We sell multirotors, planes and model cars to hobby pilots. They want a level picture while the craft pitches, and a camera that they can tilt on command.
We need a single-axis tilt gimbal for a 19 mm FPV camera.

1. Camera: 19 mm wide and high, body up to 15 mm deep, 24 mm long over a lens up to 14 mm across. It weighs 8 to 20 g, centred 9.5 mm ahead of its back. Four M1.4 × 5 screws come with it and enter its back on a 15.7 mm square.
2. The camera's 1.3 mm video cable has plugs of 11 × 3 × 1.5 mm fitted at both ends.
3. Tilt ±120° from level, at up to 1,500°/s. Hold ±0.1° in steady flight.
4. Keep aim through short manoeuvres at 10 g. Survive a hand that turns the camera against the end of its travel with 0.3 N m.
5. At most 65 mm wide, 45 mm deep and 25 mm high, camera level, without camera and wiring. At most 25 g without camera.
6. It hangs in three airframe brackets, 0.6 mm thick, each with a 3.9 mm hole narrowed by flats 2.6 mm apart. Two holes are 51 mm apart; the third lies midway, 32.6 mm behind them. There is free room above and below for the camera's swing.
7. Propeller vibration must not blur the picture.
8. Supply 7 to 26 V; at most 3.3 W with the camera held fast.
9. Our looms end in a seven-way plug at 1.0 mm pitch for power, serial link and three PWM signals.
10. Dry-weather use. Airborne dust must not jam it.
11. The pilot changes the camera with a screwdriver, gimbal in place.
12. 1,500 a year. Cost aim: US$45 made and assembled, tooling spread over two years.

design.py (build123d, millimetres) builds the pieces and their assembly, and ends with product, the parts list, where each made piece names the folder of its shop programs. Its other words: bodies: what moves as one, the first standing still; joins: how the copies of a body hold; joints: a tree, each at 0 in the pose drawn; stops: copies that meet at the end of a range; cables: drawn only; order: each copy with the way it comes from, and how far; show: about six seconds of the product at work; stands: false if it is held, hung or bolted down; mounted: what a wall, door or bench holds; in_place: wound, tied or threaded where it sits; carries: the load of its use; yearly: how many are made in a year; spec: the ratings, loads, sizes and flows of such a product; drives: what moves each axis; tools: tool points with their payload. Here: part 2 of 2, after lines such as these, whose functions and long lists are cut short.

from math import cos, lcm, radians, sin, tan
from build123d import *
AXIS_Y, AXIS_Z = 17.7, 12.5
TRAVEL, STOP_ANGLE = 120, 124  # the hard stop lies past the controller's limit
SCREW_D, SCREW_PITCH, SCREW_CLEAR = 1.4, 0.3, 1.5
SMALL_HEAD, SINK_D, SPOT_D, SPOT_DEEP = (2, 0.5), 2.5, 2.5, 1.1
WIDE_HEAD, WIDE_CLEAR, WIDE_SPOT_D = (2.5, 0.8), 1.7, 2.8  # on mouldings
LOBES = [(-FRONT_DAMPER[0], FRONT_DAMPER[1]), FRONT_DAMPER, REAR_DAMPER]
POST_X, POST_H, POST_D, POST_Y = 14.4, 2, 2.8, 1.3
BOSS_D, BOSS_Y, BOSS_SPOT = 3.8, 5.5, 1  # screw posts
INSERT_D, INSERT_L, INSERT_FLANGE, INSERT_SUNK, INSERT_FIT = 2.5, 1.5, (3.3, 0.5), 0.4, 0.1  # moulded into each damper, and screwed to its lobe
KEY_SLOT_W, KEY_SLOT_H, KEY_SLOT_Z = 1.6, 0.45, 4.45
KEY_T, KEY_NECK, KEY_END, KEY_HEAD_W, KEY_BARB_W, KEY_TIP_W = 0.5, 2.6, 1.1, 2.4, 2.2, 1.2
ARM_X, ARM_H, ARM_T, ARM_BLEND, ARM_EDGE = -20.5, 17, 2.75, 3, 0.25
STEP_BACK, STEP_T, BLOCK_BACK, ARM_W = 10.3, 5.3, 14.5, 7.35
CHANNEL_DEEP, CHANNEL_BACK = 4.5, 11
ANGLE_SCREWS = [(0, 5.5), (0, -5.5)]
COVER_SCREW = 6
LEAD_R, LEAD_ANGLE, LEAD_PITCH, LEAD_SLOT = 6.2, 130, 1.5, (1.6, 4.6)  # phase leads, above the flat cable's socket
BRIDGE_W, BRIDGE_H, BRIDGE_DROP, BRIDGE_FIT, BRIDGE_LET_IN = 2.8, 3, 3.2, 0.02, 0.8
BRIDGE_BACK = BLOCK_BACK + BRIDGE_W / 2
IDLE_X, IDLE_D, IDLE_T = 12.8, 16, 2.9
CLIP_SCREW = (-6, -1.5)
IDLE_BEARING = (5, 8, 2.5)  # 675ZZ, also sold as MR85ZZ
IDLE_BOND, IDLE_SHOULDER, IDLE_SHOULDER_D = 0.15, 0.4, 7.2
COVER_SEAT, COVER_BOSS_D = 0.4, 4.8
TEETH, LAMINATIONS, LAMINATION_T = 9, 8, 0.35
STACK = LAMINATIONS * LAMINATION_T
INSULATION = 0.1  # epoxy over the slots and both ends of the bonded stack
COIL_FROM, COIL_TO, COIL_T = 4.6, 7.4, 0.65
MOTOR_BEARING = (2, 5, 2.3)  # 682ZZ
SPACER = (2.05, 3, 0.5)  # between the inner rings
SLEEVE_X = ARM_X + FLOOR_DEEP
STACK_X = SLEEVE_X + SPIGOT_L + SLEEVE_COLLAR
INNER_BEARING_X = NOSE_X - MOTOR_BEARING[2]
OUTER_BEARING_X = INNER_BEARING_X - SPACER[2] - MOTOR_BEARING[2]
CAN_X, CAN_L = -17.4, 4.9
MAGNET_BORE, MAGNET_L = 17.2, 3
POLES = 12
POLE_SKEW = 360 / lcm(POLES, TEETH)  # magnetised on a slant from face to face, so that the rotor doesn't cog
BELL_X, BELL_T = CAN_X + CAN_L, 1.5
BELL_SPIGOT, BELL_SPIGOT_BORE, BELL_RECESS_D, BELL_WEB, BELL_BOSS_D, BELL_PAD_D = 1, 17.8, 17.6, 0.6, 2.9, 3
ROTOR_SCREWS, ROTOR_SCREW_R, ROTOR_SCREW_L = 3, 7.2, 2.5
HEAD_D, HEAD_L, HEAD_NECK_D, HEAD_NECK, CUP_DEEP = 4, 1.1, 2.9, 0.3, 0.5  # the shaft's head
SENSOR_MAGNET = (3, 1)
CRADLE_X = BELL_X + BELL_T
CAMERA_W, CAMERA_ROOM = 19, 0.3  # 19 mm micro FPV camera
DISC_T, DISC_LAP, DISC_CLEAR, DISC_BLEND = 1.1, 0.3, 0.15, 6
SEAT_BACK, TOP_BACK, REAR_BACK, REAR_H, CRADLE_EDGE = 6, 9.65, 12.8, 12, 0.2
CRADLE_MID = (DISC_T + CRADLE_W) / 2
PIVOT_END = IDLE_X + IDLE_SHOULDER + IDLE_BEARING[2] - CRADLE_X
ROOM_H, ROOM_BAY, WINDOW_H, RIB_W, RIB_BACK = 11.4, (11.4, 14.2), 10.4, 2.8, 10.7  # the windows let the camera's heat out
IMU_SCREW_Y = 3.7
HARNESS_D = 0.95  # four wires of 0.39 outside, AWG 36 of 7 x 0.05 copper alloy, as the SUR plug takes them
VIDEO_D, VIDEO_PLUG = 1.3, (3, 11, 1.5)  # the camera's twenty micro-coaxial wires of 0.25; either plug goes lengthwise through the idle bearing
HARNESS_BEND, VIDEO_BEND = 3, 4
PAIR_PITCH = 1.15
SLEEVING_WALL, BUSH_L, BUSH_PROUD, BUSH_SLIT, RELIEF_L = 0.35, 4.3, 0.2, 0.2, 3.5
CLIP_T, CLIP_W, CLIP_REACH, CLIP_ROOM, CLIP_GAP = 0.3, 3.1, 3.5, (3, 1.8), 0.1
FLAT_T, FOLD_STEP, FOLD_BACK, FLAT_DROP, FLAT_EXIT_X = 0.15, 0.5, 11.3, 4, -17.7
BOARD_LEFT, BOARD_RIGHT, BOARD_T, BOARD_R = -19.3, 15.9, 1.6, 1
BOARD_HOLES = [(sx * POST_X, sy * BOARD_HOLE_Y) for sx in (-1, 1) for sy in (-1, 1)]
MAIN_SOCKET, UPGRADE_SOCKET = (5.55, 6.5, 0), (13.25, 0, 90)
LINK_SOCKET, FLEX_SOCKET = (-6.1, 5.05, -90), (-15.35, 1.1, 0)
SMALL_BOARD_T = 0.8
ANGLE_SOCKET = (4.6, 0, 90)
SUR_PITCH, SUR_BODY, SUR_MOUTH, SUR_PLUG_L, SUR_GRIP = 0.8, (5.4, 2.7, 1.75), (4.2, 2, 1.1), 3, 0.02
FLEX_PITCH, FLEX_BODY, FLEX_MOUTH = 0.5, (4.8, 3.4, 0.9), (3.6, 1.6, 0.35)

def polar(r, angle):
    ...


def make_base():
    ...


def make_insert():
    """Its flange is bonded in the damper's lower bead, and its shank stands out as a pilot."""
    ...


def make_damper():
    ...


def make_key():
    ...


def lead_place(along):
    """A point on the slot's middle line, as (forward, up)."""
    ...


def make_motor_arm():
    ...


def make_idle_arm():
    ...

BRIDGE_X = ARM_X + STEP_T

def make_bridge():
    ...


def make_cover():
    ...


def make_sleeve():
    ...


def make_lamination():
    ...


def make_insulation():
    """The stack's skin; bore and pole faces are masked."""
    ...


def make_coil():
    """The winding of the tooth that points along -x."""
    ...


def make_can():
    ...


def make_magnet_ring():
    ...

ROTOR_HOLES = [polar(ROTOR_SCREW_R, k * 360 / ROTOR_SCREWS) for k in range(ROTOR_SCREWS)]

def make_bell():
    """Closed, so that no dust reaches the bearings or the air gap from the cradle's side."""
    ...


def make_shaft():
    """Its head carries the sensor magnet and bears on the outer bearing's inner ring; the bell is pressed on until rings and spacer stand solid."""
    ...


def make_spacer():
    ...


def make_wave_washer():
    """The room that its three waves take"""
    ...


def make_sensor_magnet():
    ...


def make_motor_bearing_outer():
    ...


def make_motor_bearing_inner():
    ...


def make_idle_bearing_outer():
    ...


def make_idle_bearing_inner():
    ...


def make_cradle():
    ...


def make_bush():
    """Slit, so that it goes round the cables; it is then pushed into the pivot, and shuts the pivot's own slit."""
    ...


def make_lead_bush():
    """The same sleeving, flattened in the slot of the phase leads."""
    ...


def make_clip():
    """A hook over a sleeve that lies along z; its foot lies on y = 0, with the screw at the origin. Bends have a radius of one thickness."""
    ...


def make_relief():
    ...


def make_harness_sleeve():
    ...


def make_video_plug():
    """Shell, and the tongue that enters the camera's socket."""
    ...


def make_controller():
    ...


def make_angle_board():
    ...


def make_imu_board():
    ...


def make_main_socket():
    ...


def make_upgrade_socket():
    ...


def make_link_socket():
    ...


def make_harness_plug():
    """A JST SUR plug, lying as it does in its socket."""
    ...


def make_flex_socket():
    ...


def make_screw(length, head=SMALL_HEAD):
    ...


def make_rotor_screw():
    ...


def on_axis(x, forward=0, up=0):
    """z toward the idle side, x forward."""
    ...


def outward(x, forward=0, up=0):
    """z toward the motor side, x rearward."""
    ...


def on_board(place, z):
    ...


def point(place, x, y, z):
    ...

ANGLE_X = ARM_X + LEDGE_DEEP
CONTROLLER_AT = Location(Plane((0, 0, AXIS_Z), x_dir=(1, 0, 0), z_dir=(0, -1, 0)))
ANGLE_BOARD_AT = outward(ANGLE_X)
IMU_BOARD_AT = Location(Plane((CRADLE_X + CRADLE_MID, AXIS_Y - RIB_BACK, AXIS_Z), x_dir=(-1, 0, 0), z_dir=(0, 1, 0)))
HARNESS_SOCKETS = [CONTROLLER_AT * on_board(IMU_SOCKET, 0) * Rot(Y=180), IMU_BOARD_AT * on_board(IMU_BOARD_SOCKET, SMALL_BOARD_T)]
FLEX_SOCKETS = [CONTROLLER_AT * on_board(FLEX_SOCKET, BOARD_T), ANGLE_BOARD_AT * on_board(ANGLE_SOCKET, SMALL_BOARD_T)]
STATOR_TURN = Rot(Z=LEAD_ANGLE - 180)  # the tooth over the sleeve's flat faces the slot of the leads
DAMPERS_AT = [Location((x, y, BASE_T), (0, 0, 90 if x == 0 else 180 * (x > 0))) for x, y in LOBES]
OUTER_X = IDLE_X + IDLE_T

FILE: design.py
CLIPS_AT = [Location(Plane((OUTER_X, AXIS_Y + CLIP_SCREW[0], AXIS_Z + CLIP_SCREW[1]), x_dir=(0, -1, 0), z_dir=(0, 0, 1))),
            IMU_BOARD_AT * Location(Plane((0, IMU_SCREW_Y, SMALL_BOARD_T), x_dir=(0, -1, 0), z_dir=(-1, 0, 0)))]
VIDEO_PLUG_X, VIDEO_PLUG_BACK, VIDEO_UP = -5, 7.4, -0.45  # where a camera has its socket
SENSOR_SCREW_L, COVER_SCREW_L, BRIDGE_SCREW_L, BOARD_SCREW_L, BASE_SCREW_L, DAMPER_SCREW_L, CLIP_SCREW_L = 2.5, 3.5, 3, 3.5, 5, 2.5, 3

if __name__ == "__main__":
    damper, lamination, coil = make_damper(), make_lamination(), make_coil()
    outer_ring, inner_ring = make_motor_bearing_outer(), make_motor_bearing_inner()
    link_socket, flex_socket, plug = make_link_socket(), make_flex_socket(), make_harness_plug()
    sensor_screw, bridge_screw, board_screw = map(make_screw, (SENSOR_SCREW_L, BRIDGE_SCREW_L, BOARD_SCREW_L))
    cover_screw, base_screw = make_screw(COVER_SCREW_L, WIDE_HEAD), make_screw(BASE_SCREW_L, WIDE_HEAD)
    rotor_screw, damper_screw, clip_screw = make_rotor_screw(), make_screw(DAMPER_SCREW_L, WIDE_HEAD), make_screw(CLIP_SCREW_L)
    insert, key, clip = make_insert(), make_key(), make_clip()
    assembly = Compound(children=[
        Location() * make_base(),  # Base-1
        *[place * damper for place in DAMPERS_AT],  # Damper
        *[place * insert for place in DAMPERS_AT],  # Damper insert
        *[place * Pos(Z=KEY_SLOT_Z - KEY_T / 2) * key for place in DAMPERS_AT],  # Damper key
        on_axis(ARM_X) * make_motor_arm(),  # Motor arm-1
        on_axis(IDLE_X) * make_idle_arm(),  # Idle arm-1
        on_axis(BRIDGE_X, -BRIDGE_BACK, -BRIDGE_DROP) * make_bridge(),  # Bridge-1
        outward(ARM_X) * make_cover(),  # Side cover-1
        on_axis(SLEEVE_X) * STATOR_TURN * make_sleeve(),  # Bearing sleeve-1
        *[on_axis(STACK_X + k * LAMINATION_T) * STATOR_TURN * lamination for k in range(LAMINATIONS)],  # Stator lamination
        on_axis(STACK_X) * STATOR_TURN * make_insulation(),  # Stator insulation-1
        *[on_axis(STACK_X + STACK / 2) * STATOR_TURN * Rot(Z=k * 360 / TEETH) * coil for k in range(TEETH)],  # Stator coil
        *[on_axis(x) * outer_ring for x in (OUTER_BEARING_X, INNER_BEARING_X)],  # Motor bearing outer ring
        *[on_axis(x) * inner_ring for x in (OUTER_BEARING_X, INNER_BEARING_X)],  # Motor bearing inner ring
        on_axis(CAN_X) * make_can(),  # Rotor can-1
        on_axis(BELL_X - BELL_SPIGOT - MAGNET_L) * make_magnet_ring(),  # Rotor magnet ring-1
        on_axis(BELL_X) * make_bell(),  # Rotor bell-1
        on_axis(OUTER_BEARING_X) * make_shaft(),  # Shaft-1
        on_axis(INNER_BEARING_X - SPACER[2]) * make_spacer(),  # Bearing spacer-1
        on_axis(INNER_BEARING_X - SPACER[2]) * make_wave_washer(),  # Wave washer-1
        on_axis(OUTER_BEARING_X - HEAD_L + CUP_DEEP - SENSOR_MAGNET[1]) * make_sensor_magnet(),  # Encoder magnet-1
        on_axis(CRADLE_X) * make_cradle(),  # Cradle-1
        on_axis(CRADLE_X + PIVOT_END + BUSH_PROUD - BUSH_L) * Rot(Z=90) * make_bush(),  # Cable bush-1
        on_axis(ANGLE_X) * make_lead_bush(),  # Lead bush-1
        *[place * clip for place in CLIPS_AT],  # Cable clip
        CLIPS_AT[0] * make_relief(),  # Strain relief-1
        CLIPS_AT[1] * make_harness_sleeve(),  # Harness sleeve-1
        Location((VIDEO_PLUG_X, AXIS_Y - VIDEO_PLUG_BACK, AXIS_Z + VIDEO_UP), (-90, 0, 0)) * make_video_plug(),  # Camera plug-1
        on_axis(IDLE_X + IDLE_SHOULDER) * make_idle_bearing_outer(),  # Idle bearing outer ring-1
        on_axis(IDLE_X + IDLE_SHOULDER) * make_idle_bearing_inner(),  # Idle bearing inner ring-1
        CONTROLLER_AT * make_controller(),  # Controller board-1
        ANGLE_BOARD_AT * make_angle_board(),  # Encoder board-1
        IMU_BOARD_AT * make_imu_board(),  # IMU board-1
        CONTROLLER_AT * on_board(MAIN_SOCKET, BOARD_T) * make_main_socket(),  # Power socket-1
        CONTROLLER_AT * on_board(UPGRADE_SOCKET, BOARD_T) * make_upgrade_socket(),  # Upgrade socket-1
        *[place * link_socket for place in (CONTROLLER_AT * on_board(LINK_SOCKET, BOARD_T), *HARNESS_SOCKETS)],  # Signal socket
        *[place * flex_socket for place in FLEX_SOCKETS],  # Flex socket
        *[place * plug for place in HARNESS_SOCKETS],  # Harness plug
        *[ANGLE_BOARD_AT * Pos(x, y, SMALL_BOARD_T) * sensor_screw for x, y in ANGLE_SCREWS],  # Sensor screw
        IMU_BOARD_AT * Pos(0, -IMU_SCREW_Y, SMALL_BOARD_T) * sensor_screw,  # Sensor screw-3
        *[place * Location((0, CLIP_T, 0), (-90, 0, 0)) * clip_screw for place in CLIPS_AT],  # Clip screw
        *[on_axis(CRADLE_X + DISC_T, x, y) * rotor_screw for x, y in ROTOR_HOLES],  # Rotor screw
        outward(ARM_X - COVER_SEAT, COVER_SCREW) * cover_screw,  # Cover screw-1
        outward(ARM_X + CHANNEL_DEEP, -BRIDGE_BACK, -BRIDGE_DROP) * bridge_screw,  # Bridge screw-1
        on_axis(IDLE_X + IDLE_T - SPOT_DEEP, -BRIDGE_BACK, -BRIDGE_DROP) * bridge_screw,  # Bridge screw-2
        *[CONTROLLER_AT * Pos(x, y, BOARD_T) * board_screw for x, y in BOARD_HOLES],  # Board screw
        *[Location((s * POST_X, BOSS_Y, BOSS_SPOT), (180, 0, 0)) * base_screw for s in (-1, 1)],  # Base screw
        *[Location((x, y, WIDE_HEAD[1]), (180, 0, 0)) * damper_screw for x, y in LOBES],  # Damper screw
    ])


def copies(name, count):
    return [f"{name}-{k + 1}" for k in range(count)]


def screw(length, head="pan"):
    head_grams = {"pan": 0.011, "wide pan": 0.028, "countersunk": 0.008}[head]
    return {"bought": f"precision screw M1.4 x {length}, {head} head, cross recess PH00, with locking patch", "material": "steel C45", "finish": "blackened steel",
            "grams": round(0.009 * length + head_grams, 3),
            "threads": [{"male": True, "d": SCREW_D, "pitch": SCREW_PITCH, "from": [0, 0, (SCREW_D - SINK_D) / 2 if head == "countersunk" else 0], "to": [0, 0, -length]}]}


def bearing(name, size, grams):
    return {"bought": f"ball bearing {name} {size[0]} x {size[1]} x {size[2]}", "material": "bearing steel 100Cr6", "finish": "steel", "grams": grams}


def socket(name, grams):
    return {"bought": name, "material": "PA6", "finish": "#e4e2d2 plastic", "grams": grams}


def sleeving(size, grams):
    return {"bought": f"silicone sleeving {size}", "material": "silicone", "finish": "black rubber", "grams": grams}


def machined(folder):
    return {"folder": folder, "material": "aluminium 6061-T6", "finish": "#5a5a5e anodised aluminium"}


AXIAL, BACK, FORWARD, REARWARD, UP, DOWN = [1, 0, 0], [-1, 0, 0], [0, 1, 0], [0, -1, 0], [0, 0, 1], [0, 0, -1]
LAMINATION_COPIES, COIL_COPIES = copies("Stator lamination", LAMINATIONS), copies("Stator coil", TEETH)


def put(names, way, travel=12):
    return {"put": names if isinstance(names, list) else [names], "from": way, "travel": travel}


def way(body, *points):
    """Points of a cable as (x, forward of the axis, above it, direction)."""
    return [[body, [x, AXIS_Y + forward, AXIS_Z + up], along] for x, forward, up, along in points]


def phase_lead(k):
    """From one of the three coils nearest the arm's slot, through it, into its hole in the encoder board."""
    coil_end, (forward, up) = STACK_X - INSULATION - COIL_T, lead_place(k * LEAD_PITCH)
    start = (coil_end - 0.1, *lead_place(k * 3), [0, *polar(-k, LEAD_ANGLE + 90)] if k else BACK)
    return way("frame", start, (ARM_X + ARM_T - 0.3, forward, up, BACK), (ANGLE_X - SMALL_BOARD_T / 2, forward, up, BACK))


# Cable ways
FLEX_LEVEL, FLEX_IN = FLEX_BODY[2] / 2 - 0.1, FLEX_BODY[1] / 2 - 1
PLUG_END = (0, SUR_MOUTH[1] - SUR_BODY[1] / 2 - SUR_PLUG_L, SUR_BODY[2] / 2)


def flat_conductor(k):
    """One way of the flat cable, which never bends in its own plane. It leaves the encoder standing on edge; two 45 degree folds under the cover
    drop it to the controller's step; it passes between flap and arm, bends round the step, and a third fold turns it up into its socket.
    The lowest way, pin 1 at the encoder, arrives as the leftmost, pin 1 at the controller."""
    w, f = (k - 2.5) * FLEX_PITCH, FOLD_STEP
    x, fold, low, rear, across = ANGLE_X - SMALL_BOARD_T - FLEX_LEVEL, w - FOLD_BACK, w - FLAT_DROP, -AXIS_Y - BOARD_T - FLEX_LEVEL, FLEX_SOCKET[0] + w
    return way("frame", (x, -ANGLE_SOCKET[0] - FLEX_IN, w, REARWARD),
               (x, fold + f, w, REARWARD), (x + f, fold, w - f, DOWN),
               (x + f, fold, low + f, DOWN), (x + 2 * f, fold - f, low, REARWARD),
               (x + 2 * f, 1 - BLOCK_BACK, low, REARWARD), (FLAT_EXIT_X, 1 - AXIS_Y, low, REARWARD),
               (FLAT_EXIT_X, rear, low, REARWARD), (FLAT_EXIT_X + f, rear - f, low, AXIAL),
               (across - f, rear - f, low, AXIAL), (across, rear, low + f, UP),
               (across, rear, FLEX_SOCKET[1] - FLEX_IN, UP))


def through_pivot(up, clip_back):
    """From the recess round the camera's corner, along the flute, out through the pivot, and in a hanging loop to the clip on the idle arm."""
    r, flute_x, ahead, turn_x, outside = VIDEO_BEND, 10, 0.45, CRADLE_X + PIVOT_END - 0.8, up - VIDEO_UP
    hang_x, low = turn_x + r + outside, VIDEO_UP - r
    clip_x, clip_low, loop_r = OUTER_X + CLIP_ROOM[1] / 2, CLIP_SCREW[1] - RELIEF_L / 2, (clip_back + ahead) / 2
    return [*way("cradle", (flute_x - r, -CABLE_BACK, up, AXIAL), (flute_x, r - CABLE_BACK, up, FORWARD), (flute_x, ahead - r, up, FORWARD),
                 (flute_x + r, ahead, up, AXIAL), (turn_x, ahead, up, AXIAL)),
            *way("frame", (hang_x, ahead, low, DOWN), ((hang_x + clip_x + outside) / 2, ahead - loop_r, low - loop_r, [-0.25, -1, 0]),
                 (clip_x, -clip_back, low, UP), (clip_x, -clip_back, clip_low + RELIEF_L + 0.1, UP))]


CABLE_BACK, CLIP_BACK = RIB_BACK - SMALL_BOARD_T - CLIP_ROOM[1] / 2, CLIP_REACH - CLIP_SCREW[0]
HARNESS_BACK, VIDEO_BACK, CLIP_X, CLIP_TOP = CLIP_BACK + PAIR_PITCH / 2, CLIP_BACK - PAIR_PITCH / 2, OUTER_X + CLIP_ROOM[1] / 2, CLIP_SCREW[1] + RELIEF_L / 2 + 0.1
# The harness is clipped at both ends, and the 45 mm between the clips take the twist: 0.12 % of shear in a strand at either limit
HARNESS = [["cradle", point(HARNESS_SOCKETS[1], *PLUG_END), AXIAL], ["cradle", point(CLIPS_AT[1], CLIP_REACH, CLIP_ROOM[1] / 2, RELIEF_L / 2 + 0.1), AXIAL],
           *way("cradle", (4.8, -CABLE_BACK, VIDEO_UP + PAIR_PITCH, AXIAL)), *through_pivot(VIDEO_UP + PAIR_PITCH, HARNESS_BACK),
           *way("frame", (CLIP_X, -HARNESS_BACK - HARNESS_BEND, CLIP_TOP + HARNESS_BEND, REARWARD)),
           ["frame", point(HARNESS_SOCKETS[0], *PLUG_END), BACK]]
# The video cable lies loose in the recess, so that its plug lifts out to the camera; its last 80 mm, to the transmitter's plug, are left out
VIDEO_CABLE = [*way("cradle", *[(x, 0.5 - VIDEO_PLUG_BACK, VIDEO_UP, AXIAL) for x in (VIDEO_PLUG_X + VIDEO_PLUG[0] / 2, 0.5)],
                    (3.25, (0.5 - VIDEO_PLUG_BACK - CABLE_BACK) / 2, VIDEO_UP, [1, -0.9, 0])),
               *through_pivot(VIDEO_UP, VIDEO_BACK),
               *way("frame", (CLIP_X, -VIDEO_BACK - VIDEO_BEND - 0.5, CLIP_TOP + VIDEO_BEND + 0.5, REARWARD), (CLIP_X, 1 - AXIS_Y, CLIP_TOP + VIDEO_BEND + 0.5, REARWARD))]

product = {
    "name": "Single-axis FPV camera gimbal",
    "yearly": 1500,
    "pieces": {
        "Base": {"folder": "base", "material": "PA6-GF30", "finish": "#343436 plastic"},
        "Damper": {"folder": "damper", "material": "silicone", "finish": "#303032 rubber"},
        "Damper insert": {"bought": "flanged moulding insert M1.4 x 1.5, knurled", "material": "brass C360", "finish": "brass", "grams": 0.06,
                          "threads": [{"male": False, "d": SCREW_D, "pitch": SCREW_PITCH, "from": [0, 0, -INSERT_SUNK], "to": [0, 0, INSERT_L - INSERT_SUNK]}]},
        "Damper key": {"folder": "damper_key", "material": "aluminium 5052-H32", "finish": "#303032 anodised aluminium"},
        "Motor arm": machined("motor_arm"),
        "Idle arm": machined("idle_arm"),
        "Bridge": machined("bridge"),
        "Side cover": {"folder": "side_cover", "material": "PC-ABS", "finish": "#5a5a5e plastic"},
        "Bearing sleeve": {"folder": "bearing_sleeve", "material": "aluminium 6061-T6", "finish": "aluminium"},
        "Stator lamination": {"folder": "stator_lamination", "material": "electrical steel M270-35A", "finish": "steel"},
        "Stator insulation": {"bought": "epoxy resin for slot insulation, cured on the stack 0.1 thick", "material": "resin", "finish": "#2f6f4f plastic", "grams": 0.04},
        # Every third coil is in one phase, and the phases meet in a star point; the links between coils are left out
        "Stator coil": {"bought": "enamelled copper wire 0.12 mm, 80 turns", "material": "copper", "finish": "copper", "grams": 0.089},
        "Motor bearing outer ring": bearing("682ZZ", MOTOR_BEARING, 0.14),
        "Motor bearing inner ring": bearing("682ZZ", MOTOR_BEARING, 0.05),
        "Bearing spacer": {"bought": "shim ring 2 x 3 x 0.5, ground", "material": "stainless steel 304", "finish": "stainless steel", "grams": 0.015},
        "Wave washer": {"bought": "wave spring washer 4.9 x 4 x 0.08, free height 0.3, 2 N at 0.2", "material": "stainless spring steel 301", "finish": "stainless steel", "grams": 0.004},
        "Rotor can": {"folder": "rotor_can", "material": "free-cutting steel 11SMnPb30", "finish": "#5a5a5e paint"},
        "Rotor magnet ring": {"bought": f"bonded NdFeB ring magnet 19 x 17.2 x 3, Br 0.7 T, {POLES} poles, skewed by {POLE_SKEW:.0f} degrees", "finish": "black plastic", "grams": 0.89},
        "Rotor bell": machined("rotor_bell"),
        "Shaft": {"folder": "shaft", "material": "stainless steel 303", "finish": "stainless steel"},
        "Encoder magnet": {"bought": "NdFeB disc magnet 3 x 1, magnetised across", "finish": "nickel", "grams": 0.05},
        "Cradle": machined("cradle"),
        "Cable bush": sleeving("3 x 0.35, 4.3 long, slit", 0.019),
        "Lead bush": sleeving("3 x 0.35, 1.7 long", 0.007),
        "Strain relief": sleeving("2 x 0.35, 3.5 long, slit", 0.01),
        "Harness sleeve": sleeving("1 x 0.75, 3.5 long, slit", 0.016),
        "Cable clip": {"folder": "cable_clip", "material": "stainless steel 304", "finish": "stainless steel"},
        "Camera plug": socket("micro-coaxial plug, 20 ways at 0.4 mm, on the video cable", 0.07),
        "Idle bearing outer ring": bearing("675ZZ", IDLE_BEARING, 0.22),
        "Idle bearing inner ring": bearing("675ZZ", IDLE_BEARING, 0.12),
        # The boards' green is solder mask
        "Controller board": {"folder": "controller_board", "material": "FR4", "finish": "#1c7a0c paint"},
        "Encoder board": {"folder": "encoder_board", "material": "FR4", "finish": "#1c7a0c paint"},
        "IMU board": {"folder": "imu_board", "material": "FR4", "finish": "#1c7a0c paint"},
        "Power socket": socket("JST SH socket BM07B-SRSS-TB, 7 ways, 1 A 50 V", 0.13),
        "Upgrade socket": socket("JST SH socket SM03B-SRSS-TB, 3 ways, 1 A 50 V", 0.07),
        "Signal socket": socket("JST SUR socket SM04B-SURS-TF, 4 ways, 0.5 A 30 V", 0.03),
        "Flex socket": socket("flat cable socket, 6 ways at 0.5 mm, 0.5 A 50 V", 0.03),
        "Harness plug": socket("JST SUR plug 04SUR-36L, 4 ways", 0.02),
        "Sensor screw": screw(SENSOR_SCREW_L),
        "Rotor screw": screw(ROTOR_SCREW_L, "countersunk"),
        "Cover screw": screw(COVER_SCREW_L, "wide pan"),
        "Bridge screw": screw(BRIDGE_SCREW_L),
        "Board screw": screw(BOARD_SCREW_L),
        "Base screw": screw(BASE_SCREW_L, "wide pan"),
        "Damper screw": screw(DAMPER_SCREW_L, "wide pan"),
        "Clip screw": screw(CLIP_SCREW_L),
    },
    "bodies": {
        "frame": ["Base-1"],
        "cradle": ["Cradle-1", "Cable bush-1", "Rotor bell-1", "Rotor can-1", "Rotor magnet ring-1", "Shaft-1", "Bearing spacer-1", "Encoder magnet-1",
                   *copies("Motor bearing inner ring", 2), "Idle bearing inner ring-1", *copies("Rotor screw", ROTOR_SCREWS),
                   "IMU board-1", "Signal socket-3", "Harness plug-2", "Sensor screw-3", "Cable clip-2", "Clip screw-2", "Harness sleeve-1", "Camera plug-1"],
    },
    "joins": [
        *[[damper, insert, "overmould"] for damper, insert in zip(copies("Damper", 3), copies("Damper insert", 3))],
        *[[key, damper, "snap"] for key, damper in zip(copies("Damper key", 3), copies("Damper", 3))],
        ["Bearing sleeve-1", "Motor arm-1", "glue"],
        *[[sheet, "Bearing sleeve-1", "glue"] for sheet in LAMINATION_COPIES],
        ["Stator insulation-1", LAMINATION_COPIES[0], "glue"],
        *[[coil, "Stator insulation-1", "tie"] for coil in COIL_COPIES],
        ["Motor bearing outer ring-2", "Bearing sleeve-1", "glue"],
        *[[ring, "Shaft-1", "press"] for ring in copies("Motor bearing inner ring", 2)],  # a push fit, shut in between the shaft's head and the bell
        ["Idle bearing outer ring-1", "Idle arm-1", "glue"],
        ["Idle bearing inner ring-1", "Cradle-1", "press"],  # a sliding fit, so that the pivot floats along the axis
        ["Cable bush-1", "Cradle-1", "press"],
        ["Lead bush-1", "Motor arm-1", "press"],
        ["Strain relief-1", "Cable clip-1", "clamp"],
        ["Harness sleeve-1", "Cable clip-2", "clamp"],
        ["Shaft-1", "Rotor bell-1", "press"],
        ["Rotor can-1", "Rotor bell-1", "glue"],
        ["Rotor magnet ring-1", "Rotor can-1", "glue"],
        ["Encoder magnet-1", "Shaft-1", "glue"],
        *[[part, "Controller board-1", "solder"] for part in ("Power socket-1", "Upgrade socket-1", "Signal socket-1", "Signal socket-2", "Flex socket-1")],
        ["Flex socket-2", "Encoder board-1", "solder"],
        ["Signal socket-3", "IMU board-1", "solder"],
        # The plugs hold by their own friction lock
        ["Harness plug-1", "Signal socket-2", "press"],
        ["Harness plug-2", "Signal socket-3", "press"],
    ],
    "joints": [{"name": "pitch", "type": "hinge", "on": "frame", "moves": "cradle", "at": [0, AXIS_Y, AXIS_Z], "axis": AXIAL, "range": [-TRAVEL, TRAVEL]}],
    "stops": [{"joint": "pitch", "at": angle, "between": ["Cradle-1", "Idle arm-1"]} for angle in (-STOP_ANGLE, STOP_ANGLE)],
    "drives": [{"joint": "pitch", "by": ["Stator lamination-3", "Rotor magnet ring-1"], "rated": 0.0035, "peak": 0.005, "speed": 1500, "brake": False}],
    "carries": [{"on": ["Cradle-1"], "newtons": 2}],  # the heaviest camera at ten times its weight
    "tools": [{"on": "Cradle-1", "at": [CRADLE_X + CRADLE_MID, AXIS_Y - SEAT_BACK + CAMERA_W / 2, AXIS_Z], "payload_kg": 0.02}],
    # Supply: 7 to 26 V, 0.5 A at most, at the power socket, behind a 1 A fuse; taking it away is the only stop.
    #   5 V, 1 A: step-down converter on the controller, behind a reverse-polarity diode and a surge clamp; feeds the 3.3 V regulator,
    #     and through a resettable fuse each the motor bridge (0.75 A) and the head-tracking socket (0.2 A).
    #   3.3 V, 60 mA: microcontroller, encoder chip, inertial sensor.
    # Motor (0.35 A rated, 0.5 A peak, limited by a shunt): three-phase bridge on the controller, six-way flat cable (0.5 A a way), encoder board, three phase leads.
    # Encoder: 3.3 V, ground and the angle signal in the same flat cable, to an analogue input.
    # Inertial sensor: four-core harness through the hollow pivot, to the I2C port. There is no brake.
    # Camera: power and video from the video transmitter, in the micro-coaxial cable through the same pivot.
    "cables": [*[{"d": 0.135, "finish": "copper", "through": phase_lead(k)} for k in (-1, 0, 1)],
               *[{"d": FLAT_T, "finish": "#202020 plastic", "through": flat_conductor(k)} for k in range(6)],
               {"d": HARNESS_D, "finish": "black rubber", "through": HARNESS},
               {"d": VIDEO_D, "finish": "black rubber", "through": VIDEO_CABLE}],
    # Both bundles come with their plugs. They are laid into the cradle through the pivot's slit; their outer plugs pass only the idle arm's 7.2 bore
    # and the loose idle bearing's 5 bore, where the larger needs 4.1 with its wires folded beside it. All three sleeves are slit, and go on from the side.
    "order": [
        {"group": "stator", "steps": [
            {"put": ["Bearing sleeve-1"]},
            *[put(sheet, AXIAL) for sheet in LAMINATION_COPIES],
            {"put": ["Stator insulation-1"], "in_place": "poured"},
            *[{"put": [coil], "in_place": "wound"} for coil in COIL_COPIES]]},
        {"group": "shaft", "steps": [
            {"put": ["Shaft-1"]}, put(["Motor bearing outer ring-1", "Motor bearing inner ring-1"], AXIAL), put("Bearing spacer-1", AXIAL)]},
        {"group": "rotor", "steps": [{"put": ["Rotor bell-1"]}, put("Rotor can-1", BACK), put("Rotor magnet ring-1", BACK)]},
        {"group": "encoder", "steps": [{"put": ["Encoder board-1"]}, put("Flex socket-2", BACK)]},
        {"group": "imu", "steps": [{"put": ["IMU board-1"]}, put("Signal socket-3", FORWARD), {"put": ["Harness plug-2"], "path": [[SUR_PLUG_L, 0, 0], [0, 5, 0]]}]},
        {"group": "cradle", "steps": [
            {"put": ["Cradle-1"]}, put("@imu", FORWARD, 25), put("Sensor screw-3", FORWARD, 25),
            put("Harness sleeve-1", FORWARD, 25), put("Cable clip-2", FORWARD, 25), put("Clip screw-2", FORWARD, 25),
            put("Camera plug-1", FORWARD, 25), put("Cable bush-1", AXIAL)]},
        {"group": "controller", "steps": [
            {"put": ["Controller board-1"]},
            put(["Power socket-1", "Upgrade socket-1", "Signal socket-1", "Flex socket-1"], REARWARD),
            put("Signal socket-2", FORWARD)]},
        *[{"group": f"damper {k}", "steps": [{"put": [f"Damper insert-{k}"]}, put(f"Damper-{k}", UP)]} for k in (1, 2, 3)],
        {"group": "base", "steps": [{"put": ["Base-1"]}, *[put(f"@damper {k}", UP) for k in (1, 2, 3)], put(copies("Damper screw", 3), DOWN)]},
        {"put": ["Motor arm-1"]},
        put("Lead bush-1", BACK),
        put("@stator", AXIAL),
        put(["Motor bearing outer ring-2", "Motor bearing inner ring-2"], AXIAL),
        put("Wave washer-1", BACK),
        put("@shaft", BACK),
        put("@rotor", AXIAL),
        put("Encoder magnet-1", BACK),
        put("@encoder", BACK),
        put(["Sensor screw-1", "Sensor screw-2"], BACK),
        put("@cradle", AXIAL),
        put(copies("Rotor screw", ROTOR_SCREWS), AXIAL, 30),
        put("Bridge-1", REARWARD),
        put("Bridge screw-1", BACK),
        put("Idle arm-1", AXIAL),
        put("Bridge screw-2", AXIAL),
        put("Side cover-1", BACK),
        put("Cover screw-1", BACK),
        put("@controller", REARWARD),
        put(copies("Board screw", 4), REARWARD),
        put("@base", DOWN, 20),
        put(copies("Base screw", 2), DOWN),
        put(["Idle bearing outer ring-1", "Idle bearing inner ring-1"], AXIAL, 5),
        put("Harness plug-1", AXIAL),
        put("Strain relief-1", AXIAL),
        put("Cable clip-1", AXIAL, 5),
        put("Clip screw-1", AXIAL),
        put("Damper key-1", BACK, 6), put("Damper key-2", AXIAL, 6), put("Damper key-3", REARWARD, 6),
    ],
    "show": [{"move": {"pitch": 35}, "seconds": 0.8}, {"move": {"pitch": -35}, "seconds": 1}, {"move": {"pitch": TRAVEL}, "seconds": 1.4},
             {"move": {"pitch": -TRAVEL}, "seconds": 2}, {"move": {"pitch": 0}, "seconds": 1}],
    "stands": False,
    "mounted": copies("Damper", 3),
    "spec": {"grams": 18, "volts": 26, "watts": 3.3, "loads": [{"joint": "pitch", "newton_metres": 0.3}]},  # a hand that turns the camera against a stop
}
